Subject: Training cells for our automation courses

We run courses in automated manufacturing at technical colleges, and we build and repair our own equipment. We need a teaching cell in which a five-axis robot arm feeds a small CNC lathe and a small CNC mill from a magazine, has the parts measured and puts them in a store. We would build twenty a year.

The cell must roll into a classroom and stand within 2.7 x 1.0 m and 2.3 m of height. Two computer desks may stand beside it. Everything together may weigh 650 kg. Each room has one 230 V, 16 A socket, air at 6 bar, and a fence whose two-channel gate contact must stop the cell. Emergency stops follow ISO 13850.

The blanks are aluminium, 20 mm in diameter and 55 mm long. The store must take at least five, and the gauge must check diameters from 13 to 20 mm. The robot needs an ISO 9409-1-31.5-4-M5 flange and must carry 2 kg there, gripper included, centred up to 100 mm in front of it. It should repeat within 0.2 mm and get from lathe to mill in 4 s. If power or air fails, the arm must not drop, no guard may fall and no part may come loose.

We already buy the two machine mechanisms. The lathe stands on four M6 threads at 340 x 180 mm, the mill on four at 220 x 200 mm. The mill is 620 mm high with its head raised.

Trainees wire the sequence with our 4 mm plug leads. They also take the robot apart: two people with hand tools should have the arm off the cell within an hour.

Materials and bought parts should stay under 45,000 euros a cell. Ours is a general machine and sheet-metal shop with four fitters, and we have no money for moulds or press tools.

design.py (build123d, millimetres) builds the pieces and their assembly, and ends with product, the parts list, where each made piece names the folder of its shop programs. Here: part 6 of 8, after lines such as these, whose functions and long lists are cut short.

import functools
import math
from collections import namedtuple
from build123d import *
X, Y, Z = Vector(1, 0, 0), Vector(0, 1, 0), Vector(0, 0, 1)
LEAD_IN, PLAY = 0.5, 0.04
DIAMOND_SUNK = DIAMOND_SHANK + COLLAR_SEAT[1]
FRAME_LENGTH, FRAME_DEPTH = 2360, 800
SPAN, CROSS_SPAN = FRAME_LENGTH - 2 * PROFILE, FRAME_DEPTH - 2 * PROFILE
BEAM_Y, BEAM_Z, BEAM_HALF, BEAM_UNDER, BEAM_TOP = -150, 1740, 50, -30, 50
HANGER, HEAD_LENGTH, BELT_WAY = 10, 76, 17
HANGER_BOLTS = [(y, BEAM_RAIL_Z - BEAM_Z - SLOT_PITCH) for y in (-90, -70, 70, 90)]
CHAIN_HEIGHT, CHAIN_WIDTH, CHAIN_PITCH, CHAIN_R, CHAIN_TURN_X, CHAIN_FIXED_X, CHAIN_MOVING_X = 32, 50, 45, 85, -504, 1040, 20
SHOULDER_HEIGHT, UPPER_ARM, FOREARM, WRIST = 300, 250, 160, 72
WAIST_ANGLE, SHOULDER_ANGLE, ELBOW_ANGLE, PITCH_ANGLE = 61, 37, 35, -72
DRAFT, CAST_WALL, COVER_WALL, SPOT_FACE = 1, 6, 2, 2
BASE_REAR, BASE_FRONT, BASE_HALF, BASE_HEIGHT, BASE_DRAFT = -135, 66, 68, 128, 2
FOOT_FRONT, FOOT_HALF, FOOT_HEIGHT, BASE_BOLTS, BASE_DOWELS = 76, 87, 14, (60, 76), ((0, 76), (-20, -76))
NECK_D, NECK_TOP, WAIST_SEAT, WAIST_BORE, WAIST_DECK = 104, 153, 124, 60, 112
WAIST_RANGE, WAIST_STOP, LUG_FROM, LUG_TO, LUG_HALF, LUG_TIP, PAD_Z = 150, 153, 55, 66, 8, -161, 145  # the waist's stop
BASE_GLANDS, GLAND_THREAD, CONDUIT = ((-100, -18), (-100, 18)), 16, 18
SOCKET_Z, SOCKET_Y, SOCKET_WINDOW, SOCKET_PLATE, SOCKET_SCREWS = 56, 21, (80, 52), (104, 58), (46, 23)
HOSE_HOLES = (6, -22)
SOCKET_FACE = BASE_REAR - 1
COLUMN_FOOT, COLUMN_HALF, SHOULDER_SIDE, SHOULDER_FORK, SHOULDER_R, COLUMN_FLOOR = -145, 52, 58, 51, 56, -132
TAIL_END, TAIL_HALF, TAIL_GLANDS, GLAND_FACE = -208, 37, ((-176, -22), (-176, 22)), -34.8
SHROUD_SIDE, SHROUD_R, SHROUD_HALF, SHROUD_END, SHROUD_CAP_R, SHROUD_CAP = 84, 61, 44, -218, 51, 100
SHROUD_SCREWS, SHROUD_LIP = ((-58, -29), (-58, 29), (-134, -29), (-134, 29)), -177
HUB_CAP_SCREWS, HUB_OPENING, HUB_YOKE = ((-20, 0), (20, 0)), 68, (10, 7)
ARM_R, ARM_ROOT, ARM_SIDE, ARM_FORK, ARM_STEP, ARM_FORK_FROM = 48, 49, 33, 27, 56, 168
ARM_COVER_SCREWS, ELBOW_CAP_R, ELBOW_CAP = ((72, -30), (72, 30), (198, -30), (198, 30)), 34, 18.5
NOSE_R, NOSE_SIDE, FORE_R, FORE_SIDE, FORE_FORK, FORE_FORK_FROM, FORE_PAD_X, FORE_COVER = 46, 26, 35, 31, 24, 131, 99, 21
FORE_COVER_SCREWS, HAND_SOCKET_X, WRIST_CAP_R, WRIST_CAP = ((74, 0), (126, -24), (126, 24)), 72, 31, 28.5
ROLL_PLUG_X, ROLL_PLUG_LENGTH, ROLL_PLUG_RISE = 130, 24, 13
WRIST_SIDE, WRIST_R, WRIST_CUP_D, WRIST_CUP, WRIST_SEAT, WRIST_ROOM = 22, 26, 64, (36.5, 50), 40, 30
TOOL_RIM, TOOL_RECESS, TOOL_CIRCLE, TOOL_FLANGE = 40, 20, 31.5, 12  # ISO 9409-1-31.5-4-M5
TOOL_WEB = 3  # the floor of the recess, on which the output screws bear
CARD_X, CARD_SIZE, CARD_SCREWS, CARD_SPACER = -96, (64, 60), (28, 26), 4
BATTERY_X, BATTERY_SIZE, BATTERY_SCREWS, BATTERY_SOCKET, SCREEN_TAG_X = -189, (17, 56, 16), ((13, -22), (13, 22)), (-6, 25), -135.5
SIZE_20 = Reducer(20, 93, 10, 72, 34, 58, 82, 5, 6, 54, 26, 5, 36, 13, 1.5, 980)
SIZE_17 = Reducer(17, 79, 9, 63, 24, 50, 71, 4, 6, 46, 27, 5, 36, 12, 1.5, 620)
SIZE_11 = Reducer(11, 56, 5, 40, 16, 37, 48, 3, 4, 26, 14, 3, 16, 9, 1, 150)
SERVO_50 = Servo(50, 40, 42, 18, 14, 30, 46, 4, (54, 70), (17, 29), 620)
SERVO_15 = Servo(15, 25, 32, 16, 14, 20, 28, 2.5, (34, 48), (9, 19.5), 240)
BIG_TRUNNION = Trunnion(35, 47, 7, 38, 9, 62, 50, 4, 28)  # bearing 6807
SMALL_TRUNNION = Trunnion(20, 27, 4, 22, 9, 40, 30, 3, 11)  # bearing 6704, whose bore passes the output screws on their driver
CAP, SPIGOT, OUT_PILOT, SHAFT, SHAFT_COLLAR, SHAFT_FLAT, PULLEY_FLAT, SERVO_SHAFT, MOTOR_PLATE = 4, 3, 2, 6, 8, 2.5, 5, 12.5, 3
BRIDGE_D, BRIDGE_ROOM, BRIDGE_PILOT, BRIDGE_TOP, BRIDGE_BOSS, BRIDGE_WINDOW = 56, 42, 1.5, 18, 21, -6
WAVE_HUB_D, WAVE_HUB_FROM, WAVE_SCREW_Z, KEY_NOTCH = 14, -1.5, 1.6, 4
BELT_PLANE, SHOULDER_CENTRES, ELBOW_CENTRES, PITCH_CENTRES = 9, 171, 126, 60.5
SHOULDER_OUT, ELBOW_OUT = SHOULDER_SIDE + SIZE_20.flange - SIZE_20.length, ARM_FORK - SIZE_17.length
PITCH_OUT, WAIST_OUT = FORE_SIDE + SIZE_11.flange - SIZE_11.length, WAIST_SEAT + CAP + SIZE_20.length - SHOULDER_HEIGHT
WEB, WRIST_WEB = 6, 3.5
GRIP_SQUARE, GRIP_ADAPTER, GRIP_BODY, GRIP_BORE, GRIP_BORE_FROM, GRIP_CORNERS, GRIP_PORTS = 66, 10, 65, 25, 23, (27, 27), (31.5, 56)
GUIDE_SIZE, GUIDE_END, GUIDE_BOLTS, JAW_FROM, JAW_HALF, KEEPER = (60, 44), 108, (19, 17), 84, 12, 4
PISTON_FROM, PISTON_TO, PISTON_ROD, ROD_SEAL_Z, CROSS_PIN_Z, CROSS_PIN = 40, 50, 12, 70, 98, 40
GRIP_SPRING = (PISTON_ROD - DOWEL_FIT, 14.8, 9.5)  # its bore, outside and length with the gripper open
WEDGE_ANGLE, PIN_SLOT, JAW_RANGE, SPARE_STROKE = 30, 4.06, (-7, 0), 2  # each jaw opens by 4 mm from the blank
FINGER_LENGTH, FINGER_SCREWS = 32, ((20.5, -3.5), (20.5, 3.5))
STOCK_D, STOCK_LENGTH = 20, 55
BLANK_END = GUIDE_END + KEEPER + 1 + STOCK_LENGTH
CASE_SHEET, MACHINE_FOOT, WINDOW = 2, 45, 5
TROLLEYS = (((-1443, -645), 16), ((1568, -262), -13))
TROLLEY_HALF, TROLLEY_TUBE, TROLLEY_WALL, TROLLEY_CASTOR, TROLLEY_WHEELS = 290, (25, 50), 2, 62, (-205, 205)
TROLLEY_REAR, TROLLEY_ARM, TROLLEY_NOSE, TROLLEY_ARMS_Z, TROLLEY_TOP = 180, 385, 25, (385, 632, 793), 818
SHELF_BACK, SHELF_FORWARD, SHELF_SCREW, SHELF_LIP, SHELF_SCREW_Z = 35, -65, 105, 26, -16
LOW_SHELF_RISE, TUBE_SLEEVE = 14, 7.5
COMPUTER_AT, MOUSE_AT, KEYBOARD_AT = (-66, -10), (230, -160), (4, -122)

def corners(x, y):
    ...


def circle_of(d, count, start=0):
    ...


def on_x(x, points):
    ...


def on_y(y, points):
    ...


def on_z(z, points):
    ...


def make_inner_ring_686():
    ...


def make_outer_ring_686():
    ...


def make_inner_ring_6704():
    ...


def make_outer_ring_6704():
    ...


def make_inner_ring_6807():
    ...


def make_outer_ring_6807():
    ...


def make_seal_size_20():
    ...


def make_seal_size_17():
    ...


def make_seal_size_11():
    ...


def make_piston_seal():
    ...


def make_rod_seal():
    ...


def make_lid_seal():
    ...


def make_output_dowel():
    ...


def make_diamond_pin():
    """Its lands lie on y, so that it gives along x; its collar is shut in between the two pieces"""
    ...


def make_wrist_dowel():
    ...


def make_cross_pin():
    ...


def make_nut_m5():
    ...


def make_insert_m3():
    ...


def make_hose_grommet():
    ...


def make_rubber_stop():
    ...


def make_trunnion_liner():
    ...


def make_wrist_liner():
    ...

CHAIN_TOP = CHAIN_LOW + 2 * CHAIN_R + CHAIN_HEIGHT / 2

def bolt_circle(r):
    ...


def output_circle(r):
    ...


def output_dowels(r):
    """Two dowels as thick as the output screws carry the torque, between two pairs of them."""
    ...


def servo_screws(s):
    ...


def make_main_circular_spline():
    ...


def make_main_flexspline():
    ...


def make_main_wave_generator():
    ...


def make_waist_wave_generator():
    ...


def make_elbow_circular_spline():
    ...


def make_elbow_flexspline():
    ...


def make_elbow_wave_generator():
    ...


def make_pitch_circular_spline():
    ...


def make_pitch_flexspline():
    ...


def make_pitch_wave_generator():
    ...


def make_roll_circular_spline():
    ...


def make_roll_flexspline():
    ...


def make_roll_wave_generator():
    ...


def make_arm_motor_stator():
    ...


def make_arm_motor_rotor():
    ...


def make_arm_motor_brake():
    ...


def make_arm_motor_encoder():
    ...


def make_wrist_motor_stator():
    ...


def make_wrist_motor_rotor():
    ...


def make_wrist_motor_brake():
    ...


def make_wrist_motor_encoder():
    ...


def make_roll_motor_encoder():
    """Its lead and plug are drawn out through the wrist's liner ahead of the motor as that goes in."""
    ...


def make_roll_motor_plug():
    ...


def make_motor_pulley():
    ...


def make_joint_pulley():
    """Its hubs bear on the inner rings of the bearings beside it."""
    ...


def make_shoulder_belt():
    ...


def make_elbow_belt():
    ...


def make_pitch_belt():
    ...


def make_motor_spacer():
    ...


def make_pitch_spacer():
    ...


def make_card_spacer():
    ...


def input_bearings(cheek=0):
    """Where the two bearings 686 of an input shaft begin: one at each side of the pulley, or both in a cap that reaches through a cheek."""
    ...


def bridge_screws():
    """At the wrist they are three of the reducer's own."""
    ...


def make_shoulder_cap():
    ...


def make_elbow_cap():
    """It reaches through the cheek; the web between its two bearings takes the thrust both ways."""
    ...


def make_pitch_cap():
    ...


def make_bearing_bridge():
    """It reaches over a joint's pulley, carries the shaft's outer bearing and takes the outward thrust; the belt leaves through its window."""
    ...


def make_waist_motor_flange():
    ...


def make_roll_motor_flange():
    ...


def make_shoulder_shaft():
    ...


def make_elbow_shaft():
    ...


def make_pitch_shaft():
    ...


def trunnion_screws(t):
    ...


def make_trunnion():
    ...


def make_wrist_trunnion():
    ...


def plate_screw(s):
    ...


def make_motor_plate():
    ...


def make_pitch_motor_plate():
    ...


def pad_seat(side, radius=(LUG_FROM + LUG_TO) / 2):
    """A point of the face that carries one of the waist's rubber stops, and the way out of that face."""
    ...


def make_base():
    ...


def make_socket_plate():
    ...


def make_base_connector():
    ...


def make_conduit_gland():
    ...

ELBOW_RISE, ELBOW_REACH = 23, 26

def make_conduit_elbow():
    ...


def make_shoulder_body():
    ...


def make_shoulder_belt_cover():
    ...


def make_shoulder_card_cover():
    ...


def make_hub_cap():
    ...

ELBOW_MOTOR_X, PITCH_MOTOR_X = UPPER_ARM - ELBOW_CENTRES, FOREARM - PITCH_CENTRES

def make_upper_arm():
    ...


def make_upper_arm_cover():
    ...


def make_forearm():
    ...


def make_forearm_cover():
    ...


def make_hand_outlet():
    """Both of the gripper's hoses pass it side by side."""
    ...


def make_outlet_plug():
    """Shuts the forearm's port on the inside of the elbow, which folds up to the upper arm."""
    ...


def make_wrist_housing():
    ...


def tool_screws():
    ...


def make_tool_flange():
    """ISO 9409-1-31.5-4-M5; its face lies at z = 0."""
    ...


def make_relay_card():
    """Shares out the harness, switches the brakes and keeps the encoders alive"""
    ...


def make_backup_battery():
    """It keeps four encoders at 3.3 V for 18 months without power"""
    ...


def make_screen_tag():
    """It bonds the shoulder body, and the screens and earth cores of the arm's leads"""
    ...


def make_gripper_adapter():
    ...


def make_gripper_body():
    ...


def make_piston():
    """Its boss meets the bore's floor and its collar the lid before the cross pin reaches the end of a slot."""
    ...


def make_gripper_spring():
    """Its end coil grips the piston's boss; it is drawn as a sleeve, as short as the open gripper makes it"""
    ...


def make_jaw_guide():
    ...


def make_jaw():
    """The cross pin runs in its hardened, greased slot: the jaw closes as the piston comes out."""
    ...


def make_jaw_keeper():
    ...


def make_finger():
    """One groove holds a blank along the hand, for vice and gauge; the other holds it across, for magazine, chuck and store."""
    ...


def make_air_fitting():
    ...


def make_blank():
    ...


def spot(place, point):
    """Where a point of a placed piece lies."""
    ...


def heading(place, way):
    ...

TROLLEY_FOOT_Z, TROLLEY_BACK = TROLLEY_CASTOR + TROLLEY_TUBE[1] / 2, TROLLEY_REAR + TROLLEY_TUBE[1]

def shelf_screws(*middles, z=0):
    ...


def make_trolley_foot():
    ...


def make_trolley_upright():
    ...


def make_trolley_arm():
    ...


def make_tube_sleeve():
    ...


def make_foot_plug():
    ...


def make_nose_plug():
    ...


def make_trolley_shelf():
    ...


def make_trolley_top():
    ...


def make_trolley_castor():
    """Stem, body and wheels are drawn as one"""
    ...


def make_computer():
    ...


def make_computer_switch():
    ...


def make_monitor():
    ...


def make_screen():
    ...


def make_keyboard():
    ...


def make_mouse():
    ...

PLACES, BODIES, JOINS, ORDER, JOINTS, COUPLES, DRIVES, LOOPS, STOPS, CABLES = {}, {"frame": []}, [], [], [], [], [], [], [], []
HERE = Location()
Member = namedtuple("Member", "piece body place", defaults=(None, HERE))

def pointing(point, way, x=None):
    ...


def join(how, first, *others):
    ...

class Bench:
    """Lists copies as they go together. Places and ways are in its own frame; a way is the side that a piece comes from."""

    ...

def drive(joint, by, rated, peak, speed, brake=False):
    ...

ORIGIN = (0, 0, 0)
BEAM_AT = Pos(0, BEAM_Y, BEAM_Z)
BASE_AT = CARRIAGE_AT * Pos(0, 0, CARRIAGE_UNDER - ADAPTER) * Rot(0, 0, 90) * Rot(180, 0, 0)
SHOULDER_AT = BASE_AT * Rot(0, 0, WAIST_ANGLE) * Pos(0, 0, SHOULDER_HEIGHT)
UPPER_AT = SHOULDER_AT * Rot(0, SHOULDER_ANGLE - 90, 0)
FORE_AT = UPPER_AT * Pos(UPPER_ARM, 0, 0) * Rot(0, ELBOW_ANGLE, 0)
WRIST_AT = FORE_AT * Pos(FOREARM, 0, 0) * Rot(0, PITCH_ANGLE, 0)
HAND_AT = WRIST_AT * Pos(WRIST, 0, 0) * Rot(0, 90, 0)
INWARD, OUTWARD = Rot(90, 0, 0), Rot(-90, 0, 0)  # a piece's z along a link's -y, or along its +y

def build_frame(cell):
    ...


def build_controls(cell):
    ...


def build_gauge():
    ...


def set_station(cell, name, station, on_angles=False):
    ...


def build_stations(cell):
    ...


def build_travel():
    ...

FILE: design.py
REDUCERS = {"waist": (SIZE_20, 160, make_main_circular_spline, make_main_flexspline, make_waist_wave_generator, make_seal_size_20),
            "shoulder": (SIZE_20, 160, make_main_circular_spline, make_main_flexspline, make_main_wave_generator, make_seal_size_20),
            "elbow": (SIZE_17, 80, make_elbow_circular_spline, make_elbow_flexspline, make_elbow_wave_generator, make_seal_size_17),
            "pitch": (SIZE_11, 50, make_pitch_circular_spline, make_pitch_flexspline, make_pitch_wave_generator, make_seal_size_11),
            "roll": (SIZE_11, 100, make_roll_circular_spline, make_roll_flexspline, make_roll_wave_generator, make_seal_size_11)}
SERVOS = {SERVO_50: (make_arm_motor_stator, make_arm_motor_rotor, make_arm_motor_brake, make_arm_motor_encoder),
          SERVO_15: (make_wrist_motor_stator, make_wrist_motor_rotor, make_wrist_motor_brake, make_wrist_motor_encoder)}
AXES = {"waist": "waist", "shoulder": "shoulder", "elbow": "elbow", "pitch": "wrist pitch", "roll": "tool roll"}


def fit_reducer(bench, axis, link, turn, way, wave=None):
    """The bench's frame lies at the reducer's input face; turn is the output's angle, and wave a wave generator that is already on its motor.
    Each wave generator goes in later, on its shaft."""
    r, ratio, housing, output, generator, seal = REDUCERS[axis]
    copies = [bench.copy(housing), bench.copy(output, Rot(0, 0, turn), link)]
    wave = wave or bench.copy(generator, body=f"{axis} input")
    bench.step(copies, way)
    bench.put(seal, Pos(0, 0, 0.4 * r.cord), way=-Z, travel=10)
    bench.joint(f"{axis} input", "hinge", bench.body, f"{axis} input", ORIGIN, Z)
    sense = Vector(JOINTS[-1]["axis"]).dot(Vector(next(j["axis"] for j in JOINTS if j["name"] == AXES[axis])))
    COUPLES.append({"follows": f"{axis} input", "drive": AXES[axis], "ratio": -ratio * round(sense), "between": [wave, copies[1]], "unit": True})
    return wave


def fit_dowels(bench, link, r, points, out):
    """They are pressed half their length into a link, and slide into the reducer's output."""
    pieces = [(make_wrist_dowel, r.out_screw)] * 2 if r is SIZE_11 else [(make_output_dowel, r.out_screw), (make_diamond_pin, DIAMOND_SUNK)]
    apart = Vector(points[1]) - Vector(points[0])  # the diamond pin gives along this line, and carries torque across it
    pins = [bench.copy(piece, pointing(Vector(p) - out * depth, out, apart)) for (piece, depth), p in zip(pieces, points)]
    bench.step(pins, out)
    join("press", link, *pins)


def fit_servo(bench, s, rotor_body, braked=True):
    """The bench's frame lies at the motor's flange."""
    stator, rotor, brake, encoder = SERVOS[s]
    encoder = encoder if braked else make_roll_motor_encoder
    parts = [stator, Member(rotor, rotor_body), Member(encoder, place=Pos(0, 0, -s.case - s.brake * braked))]
    return bench.unit(parts + [Member(brake, place=Pos(0, 0, -s.case))] * braked, way=-Z)[:2]


def fit_direct_drive(bench, axis, link, output_turn, flange, s, turn=0):
    """The wave generator is fixed on the motor's shaft, and then goes into the flexspline with it."""
    group = bench.aside()
    group.put(flange)
    motor = fit_servo(group.within(Pos(0, 0, -CAP) * Rot(0, 0, turn)), s, f"{axis} input", s is SERVO_50)
    group.screws("Cap", s.screw, 8, on_z(SPIGOT - 4, circle_of(s.circle, 4, 45 + turn)), -Z)
    spun = group.within(Rot(0, 0, turn), f"{axis} input")
    wave = spun.put(REDUCERS[axis][4])
    spun.screws("Set", 3, 4, [(SHAFT_FLAT + 4, 0, WAVE_SCREW_Z)], -X, 50)
    fit_reducer(bench, axis, link, output_turn, Z, wave)
    bench.take(f"{axis} motor", group, -Z, 30)
    return motor


def fit_far_bearing(link, housing, y, t, fork_body):
    rings = (make_outer_ring_6807, make_inner_ring_6807) if t is BIG_TRUNNION else (make_outer_ring_6704, make_inner_ring_6704)
    join("press", housing, link.unit([rings[0], Member(rings[1], fork_body)], Pos(0, y, 0) * OUTWARD, -Y)[0])


def fit_trunnion(fork, x, y, t):
    side = fork.within(Pos(x, y, 0) * OUTWARD)
    side.put(make_trunnion if t is BIG_TRUNNION else make_wrist_trunnion, way=-Z)
    side.screws("Countersunk", t.screw, 10, on_z(-CAP, trunnion_screws(t)), Z)
    side.put(make_trunnion_liner if t is BIG_TRUNNION else make_wrist_liner, Pos(0, 0, -CAP), way=-Z)


def fit_belt_drive(fork, back, axis, wave, pieces, s, centres, side, cheek=0, spacer=0):
    """Cap, input shaft, pulleys, motor and belt; back is the bench at the reducer's input face."""
    r, (cap, shaft, plate, band) = REDUCERS[axis][0], pieces
    plane = -cheek - BELT_PLANE
    group = back.aside()
    carrier = group.put(cap)
    bearing, (outboard, inboard) = [make_outer_ring_686, Member(make_inner_ring_686, f"{axis} input")], input_bearings(cheek)
    spun = group.within(body=f"{axis} input")
    if cheek:
        # No anvil reaches between the cap's bearings: one is pressed onto the shaft first, the other last, by a sleeve that bears on both its rings
        spindle = group.aside()
        pin = spindle.within(body=spun.body).put(shaft)
        rings = [spindle.unit(bearing, Pos(0, 0, inboard), -Z)]
        group.take(f"{axis} shaft", spindle)
        rings.append(group.unit(bearing, Pos(0, 0, outboard), -Z))
    else:
        rings = [group.unit(bearing, Pos(0, 0, inboard), -Z)]
        pin = spun.put(shaft)
    spun.step([wave])  # pressed on while the shaft's free end stands on the anvil
    wheel = spun.put(make_joint_pulley, Pos(0, 0, plane), way=-Z)
    spun.screws("Set", 3, 10, [(SHAFT_FLAT + 10, 0, plane)], -X)
    join("press", carrier, *(outer for outer, _ in rings))
    join("press", pin, wave, *(inner for _, inner in rings))
    back.take(f"{axis} cap", group, -Z, 40)
    if r is SIZE_11:
        back.screws("Cap", r.screw, 14, on_z(BRIDGE_PILOT - CAP, [at for at in bolt_circle(r) if at not in bridge_screws()]), Z)
    else:
        back.screws("Cap", r.screw, 20, on_z(-cheek - CAP, bolt_circle(r)), Z)
    x = (fork.at.inverse() * back.at).position.X - centres
    seat_at = Pos(x, side + spacer, 0) * OUTWARD * Rot(0, 0, 180 if spacer else 0)
    group, seated = fork.aside(seat_at), fork.within(seat_at)
    group.put(plate)
    motor = fit_servo(group, s, f"{axis} rotor")
    group.screws("Button", s.screw, 8, on_z(MOTOR_PLATE, servo_screws(s)), -Z)
    height = (group.at.inverse() * back.at * Pos(0, 0, plane)).position.Z
    spun = group.within(Pos(0, 0, height), f"{axis} rotor")
    pinion = spun.put(make_motor_pulley)
    spun.screws("Set", 3, 3, [(SHAFT_FLAT + 3, 0, 0)], -X)
    if spacer:
        seated.put(make_motor_spacer if s is SERVO_50 else make_pitch_spacer, *[Pos(u, v, -spacer) for u, v in corners(*s.slots)])
    seated.take(f"{axis} motor", group)
    seated.screws("Button", plate_screw(s), {0: 10, 5: 16, 10: 20}[spacer], on_z(MOTOR_PLATE, corners(*s.slots)), -Z)
    band = back.thread_in(band, Pos(0, 0, plane) * Rot(0, 0, 180))
    if not cheek:
        bridge = back.aside()
        join("press", bridge.put(make_bearing_bridge), bridge.unit(bearing, Pos(0, 0, outboard))[0])
        back.take(f"{axis} bridge", bridge, -Z, 40)
        back.screws("Cap", 3, 30 if r is SIZE_11 else 20, on_z(-BRIDGE_TOP, bridge_screws()), Z)
    seated.joint(f"{axis} rotor", "hinge", fork.body, f"{axis} rotor", ORIGIN, -Z)
    COUPLES.append({"follows": f"{axis} rotor", "drive": f"{axis} input", "between": [pinion, wheel], "belt": band})
    return motor


def build_gripper(hand):
    plate = hand.aside()
    join("press", plate.put(make_gripper_adapter), plate.put(make_diamond_pin, pointing((TOOL_CIRCLE / 2, 0, DIAMOND_SUNK), -Z, X), way=-Z))
    hand.take("gripper adapter", plate, travel=30)
    hand.screws("Cap", 5, 10, on_z(GRIP_ADAPTER - 6, tool_screws()), -Z)
    piston = hand.aside(body="piston")
    ram = piston.put(make_piston)
    for seal, z in ((make_piston_seal, (PISTON_FROM + PISTON_TO) / 2), (make_rod_seal, ROD_SEAL_Z)):
        piston.put(seal, Pos(0, 0, z))
    join("press", ram, piston.put(make_gripper_spring, Pos(0, 0, PISTON_FROM - GRIP_SPRING[2]), way=-Z))
    gripper = hand.aside()
    body = gripper.put(make_gripper_body)
    gripper.put(make_air_fitting, *[pointing((-GRIP_SQUARE / 2, 0, z), -X, way) for z, way in zip(GRIP_PORTS, (-Z, -Y))], way=-X)
    gripper.take("piston", piston)
    gripper.put(make_lid_seal, Pos(0, 0, GRIP_BODY - 0.75))
    gripper.put(make_jaw_guide)
    hand.joint("grip", "slide", "hand", "piston", (0, 0, PISTON_TO), Z, JAW_RANGE)
    jaws = [gripper.within(Rot(0, 0, turn), f"jaw {k}") for k, turn in ((1, 0), (2, 180))]
    for jaw in jaws:
        jaw.put(make_jaw)
        jaw.joint(jaw.body, "slide", "hand", jaw.body, (0, 8, CROSS_PIN_Z), X)
        LOOPS.append({"between": [jaw.body, "piston"], "type": "slot", "at": list(spot(jaw.at, (0, 8, CROSS_PIN_Z))), "axis": list(heading(jaw.at, Y)),
                      "along": list(heading(jaw.at, Z.rotate(Axis.Y, WEDGE_ANGLE)))})
    join("press", ram, gripper.within(body="piston").put(make_cross_pin, pointing((0, -CROSS_PIN / 2, CROSS_PIN_Z), Y), way=Y))
    gripper.put(make_jaw_keeper)
    gripper.screws("Cap", 4, 55, on_z(GUIDE_END + KEEPER, corners(*GUIDE_BOLTS)), -Z)
    for jaw in jaws:
        jaw.put(make_finger, Pos(0, 0, GUIDE_END - PLAY))
        jaw.screws("Cap", 3, 16, on_z(GUIDE_END - PLAY + 11, FINGER_SCREWS), -Z)
    hand.take("gripper", gripper, travel=40)
    hand.screws("Cap", 4, 40, on_z(GRIP_BODY - 23, corners(*GRIP_CORNERS)), -Z)
    hand.put(make_blank, Pos(0, 0, BLANK_END - STOCK_LENGTH))
    drive("grip", (body, ram), 200, 270, 50)  # 6 bar gives 295 N closing and 227 N opening, less the seals' drag; the spring adds 36 N closing and takes up to 61 N opening

def build_arm():
    base = Bench(BASE_AT, "carriage")
    shoulder, upper, fore, wrist, hand = (Bench(at, body, base.steps) for at, body in (
        (SHOULDER_AT, "shoulder"), (UPPER_AT, "upper arm"), (FORE_AT, "forearm"), (WRIST_AT, "wrist"), (HAND_AT, "hand")))
    shoulder.joint("waist", "hinge", "carriage", "shoulder", (0, 0, WAIST_OUT - 6), Z, (-WAIST_RANGE - WAIST_ANGLE, WAIST_RANGE - WAIST_ANGLE))
    upper.joint("shoulder", "hinge", "shoulder", "upper arm", ORIGIN, Y, (-60 - SHOULDER_ANGLE, 120 - SHOULDER_ANGLE))
    fore.joint("elbow", "hinge", "upper arm", "forearm", ORIGIN, Y, (-110 - ELBOW_ANGLE, 120 - ELBOW_ANGLE))
    wrist.joint("wrist pitch", "hinge", "forearm", "wrist", ORIGIN, Y, (-90 - PITCH_ANGLE, 90 - PITCH_ANGLE))
    hand.joint("tool roll", "hinge", "wrist", "hand", (0, 0, -TOOL_FLANGE - 6), Z, (-200, 200))

    # Waist
    base.put(make_base)
    sockets = base.within(pointing((SOCKET_FACE, 0, SOCKET_Z), -X, Y))
    plate = sockets.aside()
    plate.clinch_nuts(plate.put(make_socket_plate), 3, on_z(0, corners(SOCKET_Y, 14)), -Z)
    plate.put(make_hose_grommet, *[Pos(s * HOSE_HOLES[0], -HOSE_HOLES[1], 0) for s in (-1, 1)])
    sockets.take("socket plate", plate)
    sockets.screws("Button", 3, 8, on_z(CASE_SHEET, corners(*SOCKET_SCREWS)), -Z)
    sockets.put(make_base_connector, *[Pos(s * SOCKET_Y, 0, CASE_SHEET) for s in (-1, 1)])
    sockets.screws("Button", 3, 6, on_z(CASE_SHEET + 2, corners(SOCKET_Y, 14)), -Z)
    base.put(make_conduit_gland, *[Pos(x, y, BASE_HEIGHT) for x, y in BASE_GLANDS])
    pads = {s: base.put(make_rubber_stop, pointing(*pad_seat(s)), way=pad_seat(s)[1]) for s in (-1, 1)}
    unit = base.aside(Pos(0, 0, WAIST_SEAT + CAP))
    drive("waist", fit_direct_drive(unit, "waist", "shoulder", WAIST_ANGLE, make_waist_motor_flange, SERVO_50), 18, 54, 180, True)
    base.take("waist drive", unit, travel=120)
    base.screws("Cap", 5, 25, on_z(WAIST_SEAT + CAP + SIZE_20.flange, bolt_circle(SIZE_20)), -Z)
    body = shoulder.aside()
    casting = body.put(make_shoulder_body)
    fit_dowels(body, casting, SIZE_20, on_z(WAIST_OUT, output_dowels(SIZE_20)), -Z)
    STOPS.extend({"joint": "waist", "at": s * WAIST_STOP - WAIST_ANGLE, "between": [casting, pad]} for s, pad in pads.items())
    body.put(make_conduit_elbow, *tail_elbows(), way=-Z)
    shoulder.take("shoulder body", body)
    shoulder.screws("Cap", 5, 16, on_z(WAIST_OUT + WEB + 2, output_circle(SIZE_20)), -Z)

    # Shoulder
    link = upper.aside()
    casting = link.put(make_upper_arm)
    fit_dowels(link, casting, SIZE_20, on_y(SHOULDER_OUT, output_dowels(SIZE_20)), Y)
    fit_far_bearing(link, casting, -ARM_ROOT, BIG_TRUNNION, "shoulder")
    upper.take("upper arm", link, X, 140)
    back = shoulder.within(Pos(0, SHOULDER_SIDE + SIZE_20.flange, 0) * INWARD)
    wave = fit_reducer(back, "shoulder", "upper arm", 90 - SHOULDER_ANGLE, -Z)
    upper.screws("Cap", 5, 14, on_y(SHOULDER_OUT - WEB, output_circle(SIZE_20)), Y, 2 * SHOULDER_SIDE)
    fit_trunnion(shoulder, 0, -SHOULDER_SIDE, BIG_TRUNNION)
    motor = fit_belt_drive(shoulder, back, "shoulder", wave, (make_shoulder_cap, make_shoulder_shaft, make_motor_plate, make_shoulder_belt), SERVO_50,
                           SHOULDER_CENTRES, SHOULDER_SIDE, spacer=SIZE_20.flange)
    drive("shoulder", motor, 40, 84, 90, True)
    card = shoulder.within(Pos(CARD_X, -SHOULDER_SIDE, 0) * INWARD)
    card.put(make_card_spacer, *[Pos(u, v, 0) for u, v in corners(*CARD_SCREWS)])
    card.put(make_relay_card, Pos(0, 0, CARD_SPACER))
    card.screws("Button", 3, 12, on_z(CARD_SPACER + 1.6, corners(*CARD_SCREWS)), -Z)
    for piece, x, screws in ((make_backup_battery, BATTERY_X, on_z(2, BATTERY_SCREWS)), (make_screen_tag, SCREEN_TAG_X, [(0, 0, 1)])):
        cheek = shoulder.within(Pos(x, -SHOULDER_SIDE, 0) * INWARD)
        cheek.put(piece)
        cheek.screws("Button", 3, 8, screws, -Z)

    # Elbow: its reducer goes into the forearm's nose first
    link = fore.aside()
    casting = link.put(make_forearm)
    fit_dowels(link, casting, SIZE_17, on_y(ELBOW_OUT, output_dowels(SIZE_17)), Y)
    for s, piece in ((-1, make_outlet_plug), (1, make_hand_outlet)):
        link.put(piece, pointing((HAND_SOCKET_X, 0, s * (FORE_R + 1)), Z * s), way=Z * s)
    back = upper.within(Pos(UPPER_ARM, ARM_FORK, 0) * INWARD)
    wave = fit_reducer(Bench(back.at, back.body, link.steps), "elbow", "forearm", -ELBOW_ANGLE, -Z)
    link.screws("Cap", 5, 14, on_y(ELBOW_OUT - WEB, output_circle(SIZE_17)), Y)
    fit_far_bearing(link, casting, 2 - NOSE_SIDE, BIG_TRUNNION, "upper arm")
    upper.take("forearm", link, X, 120)
    fit_trunnion(upper, UPPER_ARM, -ARM_SIDE, BIG_TRUNNION)
    motor = fit_belt_drive(upper, back, "elbow", wave, (make_elbow_cap, make_elbow_shaft, make_motor_plate, make_elbow_belt), SERVO_50,
                           ELBOW_CENTRES, ARM_SIDE, cheek=ARM_SIDE - ARM_FORK)
    drive("elbow", motor, 21, 42, 135, True)

    # Wrist pitch
    link = wrist.aside()
    housing = link.put(make_wrist_housing)
    fit_dowels(link, housing, SIZE_11, on_y(PITCH_OUT, output_dowels(SIZE_11)), Y)
    fit_far_bearing(link, housing, -WRIST_SIDE, SMALL_TRUNNION, "forearm")
    wrist.take("wrist", link, X, 80)
    back = fore.within(Pos(FOREARM, FORE_SIDE + SIZE_11.flange, 0) * INWARD)
    wave = fit_reducer(back, "pitch", "wrist", -PITCH_ANGLE, -Z)
    wrist.screws("Cap", 3, 8, on_y(PITCH_OUT - WRIST_WEB, output_circle(SIZE_11)), Y)
    fit_trunnion(fore, FOREARM, -FORE_SIDE, SMALL_TRUNNION)
    motor = fit_belt_drive(fore, back, "pitch", wave, (make_pitch_cap, make_pitch_shaft, make_pitch_motor_plate, make_pitch_belt), SERVO_15,
                           PITCH_CENTRES, FORE_SIDE, spacer=SIZE_11.flange)
    drive("wrist pitch", motor, 4.1, 8.3, 180, True)

    # Tool roll
    unit = wrist.aside(Pos(WRIST_SEAT + CAP, 0, 0) * Rot(0, 90, 0) * Rot(0, 0, 45))
    drive("tool roll", fit_direct_drive(unit, "roll", "hand", -45, make_roll_motor_flange, SERVO_15, 45), 3.3, 10, 210)
    wrist.take("roll drive", unit, X, 70)
    wrist.screws("Cap", 3, 16, on_x(WRIST_SEAT + CAP + SIZE_11.flange, circle_of(SIZE_11.circle, SIZE_11.count, 45)), -X)
    join("glue", casting, fore.put(make_roll_motor_plug, Pos(ROLL_PLUG_X, -FORE_SIDE, 0) * INWARD, way=-Y))
    flange = hand.aside()
    fit_dowels(flange, flange.put(make_tool_flange), SIZE_11, on_z(-TOOL_FLANGE, output_dowels(SIZE_11)), -Z)
    hand.take("tool flange", flange, travel=30)
    hand.screws("Cap", 3, 8, on_z(TOOL_WEB - TOOL_FLANGE, output_circle(SIZE_11)), -Z)
    build_gripper(hand)

    # Covers
    for s, facing, shell in ((1, OUTWARD, make_shoulder_belt_cover), (-1, INWARD, make_shoulder_card_cover)):
        fore.put(make_forearm_cover, Pos(0, s * FORE_SIDE, 0) * facing, way=Y * s)
        fore.screws("Cap", 3, 20, on_y(s * (FORE_SIDE + FORE_COVER - 5), FORE_COVER_SCREWS), Y * -s)
        upper.put(make_upper_arm_cover, Pos(0, s * ARM_SIDE, 0) * facing, way=Y * s)
        upper.screws("Cap", 3, 16, on_y(s * (ARM_ROOT - 5), ARM_COVER_SCREWS), Y * -s)
        side, group = shoulder.within(facing), shoulder.aside(facing)
        join("press", group.put(shell), *group.put(make_insert_m3, *map(Pos, on_z(SHROUD_CAP - COVER_WALL, HUB_CAP_SCREWS))))
        side.take("shoulder cover", group, travel=110)
        side.screws("Cap", 3, 25, on_z(SHROUD_SIDE - 7, SHROUD_SCREWS), -Z)
        side.put(make_hub_cap)
        side.screws("Button", 3, 8, on_z(SHROUD_CAP, HUB_CAP_SCREWS), -Z)
    return base


def tail_elbows():
    return [pointing((x, y, GLAND_FACE), -Z, X.rotate(Axis.Z, 52)) for x, y in TAIL_GLANDS]


def build_trolley(cell, at, turn):
    trolley = cell.aside(Pos(*at, 0) * Rot(0, 0, turn))
    half = TROLLEY_TUBE[0] / 2
    levels = [(SHELF_BACK, TROLLEY_FOOT_Z + LOW_SHELF_RISE), (SHELF_BACK, TROLLEY_ARMS_Z[0]), (SHELF_FORWARD, TROLLEY_ARMS_Z[1])]

    def bolt(s, outside, y, z):
        heads = [Vector(s * (TROLLEY_HALF + outside), u, z) for u, _ in shelf_screws(y)]
        trolley.screws("Button", 5, 35, heads, X * -s)
        trolley.put(make_nut_m5, *[pointing(p - X * s * (2 * half + CASE_SHEET), X * -s) for p in heads], way=X * -s, travel=40, then=(Z * -30, Y * -500))

    for s in (-1, 1):
        side = trolley.aside(Pos(s * TROLLEY_HALF, 0, 0))
        foot = side.put(make_trolley_foot, Pos(0, 0, TROLLEY_FOOT_Z))
        upright = side.put(make_trolley_upright, Pos(0, (TROLLEY_REAR + TROLLEY_BACK) / 2, 0))
        arms = side.put(make_trolley_arm, *[Pos(0, 0, z) for z in TROLLEY_ARMS_Z], way=-Y)
        join("weld", upright, foot, *arms)  # MIG
        join("press", foot, *side.put(make_trolley_castor, *[Pos(0, y, 0) * Rot(0, 0, 40) for y in TROLLEY_WHEELS], way=-Z))
        side.put(make_tube_sleeve, *[pointing((-half, u, z), X) for y, z in [*levels, (SHELF_BACK, TROLLEY_ARMS_Z[2])] for u, _ in shelf_screws(y)], way=X)
        for k in (-1, 1):
            join("press", foot, side.put(make_foot_plug, Pos(0, k * TROLLEY_BACK, TROLLEY_FOOT_Z) * Rot(0, 0, 90 + 90 * k), way=Y * k))
        for arm, z in zip(arms, TROLLEY_ARMS_Z):
            join("press", arm, side.put(make_nose_plug, Pos(0, TROLLEY_REAR - TROLLEY_ARM, z), way=-Y))
        trolley.take("trolley side", side, X * s)
    shelves = []
    for y, z in levels:
        shelves.append(trolley.put(make_trolley_shelf, Pos(0, y, z - SHELF_SCREW_Z), way=-Y, travel=450))
        for s in (-1, 1):
            bolt(s, half, y, z)
    desk = trolley.within(Pos(0, 0, TROLLEY_TOP + 2 * CASE_SHEET))
    top = desk.put(make_trolley_top)
    for s in (-1, 1):
        bolt(s, half + CASE_SHEET, SHELF_BACK, TROLLEY_ARMS_Z[2])
    computer, _ = desk.unit([make_computer, make_computer_switch], Pos(*COMPUTER_AT, 0))
    join("rests", top, computer, desk.put(make_mouse, Pos(*MOUSE_AT, 0)))
    join("rests", computer, desk.unit([make_monitor, make_screen], Pos(*COMPUTER_AT, 160))[0])
    join("rests", shelves[2], trolley.put(make_keyboard, Pos(*KEYBOARD_AT, TROLLEY_ARMS_Z[1] - SHELF_SCREW_Z), way=-Y, travel=250))
    cell.take("trolley", trolley, -Y, 600)


def build_cell():
    cell = Bench()
    build_frame(cell)
    build_stations(cell)
    ends = [(s, [(BEAM_Y + y, BEAM_Z + z) for y, z in HANGER_BOLTS]) for s in (-1, 1)]
    for s, bolts in ends:
        cell.slot_nuts(on_x(s * SPAN / 2, bolts), X * -s, Y)
    cell.take("travel unit", build_travel(), travel=300)
    for s, bolts in ends:
        cell.screws("Cap", 6, 18, on_x(s * (SPAN / 2 - HANGER), bolts), X * s, then=[Z * -120, Y * -FRAME_DEPTH])
    under = Bench(BASE_AT, "carriage", cell.steps)
    under.take("arm", build_arm(), travel=12, then=[X * -FRAME_DEPTH])
    under.screws("Cap", 8, 25, on_z(FOOT_HEIGHT - SPOT_FACE, corners(*BASE_BOLTS)), -Z)
    set_station(cell, "gauge", build_gauge(), on_angles=True)
    build_controls(cell)
    for at, turn in TROLLEYS:
        build_trolley(cell, at, turn)
    ORDER.extend(cell.steps)


# ---------------------------------------------------------------- Cables and hoses

BLACK_LEAD, GREY_LEAD, BLUE_HOSE, PALE_HOSE = "black rubber", "#8d8e88 plastic", "#2b3f86 plastic", "#e8e8e2 plastic"
EARTH_LEAD, SLACK = "green and yellow plastic", 400
TRUNK = 7  # screened, from the base to the card: 12 x 0.34 mm2 and earth for the motors, 24 x 0.14 mm2 for brakes and encoders


def leg(body, place, *points):
    return [(body, spot(place, p)) for p in points]


def fixed(*points):
    return leg("frame", HERE, *points)


def cable(d, finish, *legs, bend=0):
    """A cable along straight legs; its corners are rounded to the bend's radius, or to four diameters."""
    bodies, points = zip(*sum(legs, []))
    ways = [(b - a).normalized() for a, b in zip(points, points[1:])]
    rooms = [(b - a).length / (1 if k in (0, len(ways) - 1) else 2) for k, (a, b) in enumerate(zip(points, points[1:]))]
    stops = [(bodies[0], points[0], ways[0])]
    for k in range(1, len(ways)):
        cut = min((bend or 4 * d) * math.tan(math.radians(ways[k - 1].get_angle(ways[k])) / 2), *rooms[k - 1:k + 1])
        stops += [(bodies[k], points[k] - ways[k - 1] * cut, ways[k - 1]), (bodies[k], points[k] + ways[k] * cut, ways[k])]
    stops.append((bodies[-1], points[-1], ways[-1]))
    apart = [stop for stop, last in zip(stops, [None, *stops]) if last is None or (stop[1] - last[1]).length > 0.5]
    CABLES.append({"d": d, "finish": finish, "through": [[body, [round(v, 2) for v in p], [round(v, 4) for v in way]] for body, p, way in apart]})


def lay_arm_cables():
    base, shoulder, upper, fore, wrist, hand = (functools.partial(leg, body, at) for body, at in (
        ("carriage", BASE_AT), ("shoulder", SHOULDER_AT), ("upper arm", UPPER_AT), ("forearm", FORE_AT), ("wrist", WRIST_AT), ("hand", HAND_AT)))
    top, card_in, card_out = CHAIN_TOP - CHAIN_HEIGHT / 2, CARD_X - CARD_SIZE[0] / 2, CARD_X + CARD_SIZE[0] / 2
    tail_ways = ([(-176, -22, -10), (-158, -38, -10)], [(-176, 22, -25), (-166, -10, -25), (-160, -36, 10)])
    for s, gland, elbow, tail_way in zip((-1, 1), BASE_GLANDS, tail_elbows(), tail_ways):
        # The energy chain's upper run
        cable(CHAIN_HEIGHT, "#2f2f2f plastic", leg("chain bend", BEAM_AT, (CHAIN_TURN_X + 20, 9 * s, top)), leg("carriage", BEAM_AT, (CHAIN_MOVING_X, 9 * s, top)))
        cable(10, BLACK_LEAD, leg("carriage", BEAM_AT, (CHAIN_MOVING_X, 10 * s, top), (52, 10 * s, top), (80, 10 * s, top - 24), (168 + 8 * s, -90, 125), (150 + 10 * s, -190, -20)),
              base((SOCKET_FACE - 85, s * SOCKET_Y, SOCKET_Z), (SOCKET_FACE - 32, s * SOCKET_Y, SOCKET_Z)), bend=SLACK)
        hose = (s * HOSE_HOLES[0], SOCKET_Z + HOSE_HOLES[1])
        cable(4, BLACK_LEAD, leg("carriage", BEAM_AT, (CHAIN_MOVING_X, 2.2 * s, top), (52, 2.2 * s, top), (80, 2.2 * s, top - 24), (168 + 2 * s, -82, 125), (150 + 2 * s, -182, -20)),
              base((SOCKET_FACE - 75, *hose), (SOCKET_FACE, *hose)), bend=SLACK)
        way_out = (BASE_GLANDS[0][0] - 3, BASE_GLANDS[0][1] + 2.2 * s)
        cable(4, BLACK_LEAD, base((SOCKET_FACE, *hose), (SOCKET_FACE + 16, *hose), (*way_out, 90), (*way_out, BASE_HEIGHT + 10)))
        plug = (SOCKET_FACE + 10, s * SOCKET_Y, SOCKET_Z)
        cable(4, BLACK_LEAD, base((plug[0], 10 * s, SOCKET_Z), (-70, 2.5 * s, SOCKET_Z), (-SERVO_50.square / 2, 2.5 * s, SOCKET_Z)))
        cable(TRUNK, BLACK_LEAD, base(plug, (*gland, SOCKET_Z), (*gland, BASE_HEIGHT + 10)))
        mouth = leg("shoulder", SHOULDER_AT * elbow, (226 + 8 * s, 0, ELBOW_RISE), (ELBOW_REACH - 10, 0, ELBOW_RISE))
        cable(CONDUIT, BLACK_LEAD, base((*gland, BASE_HEIGHT + 10), (*gland, BASE_HEIGHT + 42), (-94 - 14 * s, 66 + 8 * s, BASE_HEIGHT + 52)), mouth, bend=SLACK)
        cable(TRUNK, BLACK_LEAD, leg("shoulder", SHOULDER_AT * elbow, (ELBOW_REACH - 10, 0, ELBOW_RISE), (0, 0, ELBOW_RISE)), shoulder(*tail_way, (-158, -67, 10 * s), (card_in, -67, 10 * s)))
        cable(1.5, EARTH_LEAD, shoulder((card_in, -64, 16 * s), (SCREEN_TAG_X, -SHOULDER_SIDE - 1, 11 * s)))
        pole, cell_z = CARD_X + BATTERY_SOCKET[0] + s, BATTERY_SOCKET[1] + s
        cable(1.2, "#a02020 plastic" if s > 0 else BLACK_LEAD,
              shoulder(*on_y(-66, [(BATTERY_X + BATTERY_SIZE[0] / 2, cell_z), (-165, cell_z), (-150, 37.5 + s), (pole, 37.5 + s), (pole, BATTERY_SOCKET[1] + 3)])))
    cable(5, BLACK_LEAD, shoulder((card_in + 16, -75, 0), (-149, -75, 0), (-149, -40, 0), (-132, -24, 0), (-132, 1, 0), (SERVO_50.square / 2 - SHOULDER_CENTRES, 1, 0)))

    def past_shoulder(z, start=card_out, y=-69):
        return shoulder((start, y, 3 * z), (-40, y, z), (0, y, z))

    def past_elbow(z, s, y=-41):
        return upper((0, -16, z), (62, y + 25, 24 * s), (86, y + 24, 24 * s), (100, y, 24 * s), (170, y, 24 * s), (215, -42, z), (UPPER_ARM, -42, z)) + fore((0, -11.5, z), (45, -11.5, z))

    cable(5, BLACK_LEAD, past_shoulder(0), upper((0, -12, 0), (76, -12, 0), (90, -34, 0), (ELBOW_MOTOR_X - SERVO_50.square / 2, -34, 0)))
    cable(4, BLACK_LEAD, past_shoulder(4.5), past_elbow(4, 1), fore((80, -14, 20), (121, -19, 20), (121, -19, 0), (PITCH_MOTOR_X + SERVO_15.square / 2, -19, 0)))
    plug_y, half = -FORE_SIDE - ROLL_PLUG_RISE, ROLL_PLUG_LENGTH / 2
    cable(4, BLACK_LEAD, past_shoulder(-4.5), past_elbow(-4, -1), fore((84, -14, -18), (92, plug_y + 2, -18), (106, plug_y, 0), (ROLL_PLUG_X - half, plug_y, 0)))
    cable(4, BLACK_LEAD, fore((ROLL_PLUG_X + half, plug_y, 0), (FOREARM, plug_y, 0)), wrist((0, 2 - SERVO_15.square / 2, 0)))
    fitting = -GRIP_SQUARE / 2 - 9
    # The hand's hoses leave on the outside of the elbow, and hang in loops that are long enough for the whole pitch and roll
    loops = {1: hand((fitting - 10, -10, 5), (-12, -60, 10), (5, -66, 85), (40, -78, 80), (28, -70, -12), (fitting, -34, -18), (fitting, 0, -12), (fitting, 0, GRIP_PORTS[0] - 6)),
             -1: hand((fitting - 15, -15, 5), (-15, -70, 10), (35, -84, 15), (30, -84, 100), (fitting, -80, 100), (fitting, -45, GRIP_PORTS[1]), (fitting, -6, GRIP_PORTS[1]))}
    for s, loop in loops.items():
        lane = (HAND_SOCKET_X, 2.2 * s)
        outlet = (*lane, FORE_R + 5)
        cable(4, PALE_HOSE, shoulder((-179, 2.5 * s - 22, -50), (-179, 2.5 * s - 22, 3 * s), (-165, -42, 3 * s), (-165, -78, 6 * s)), past_shoulder(8 * s, -110, -78), past_elbow(8 * s, s, -36),
              fore((*lane, 8 * s), outlet))
        cable(4, PALE_HOSE, fore(outlet, (*lane, 72)), loop, bend=SLACK)
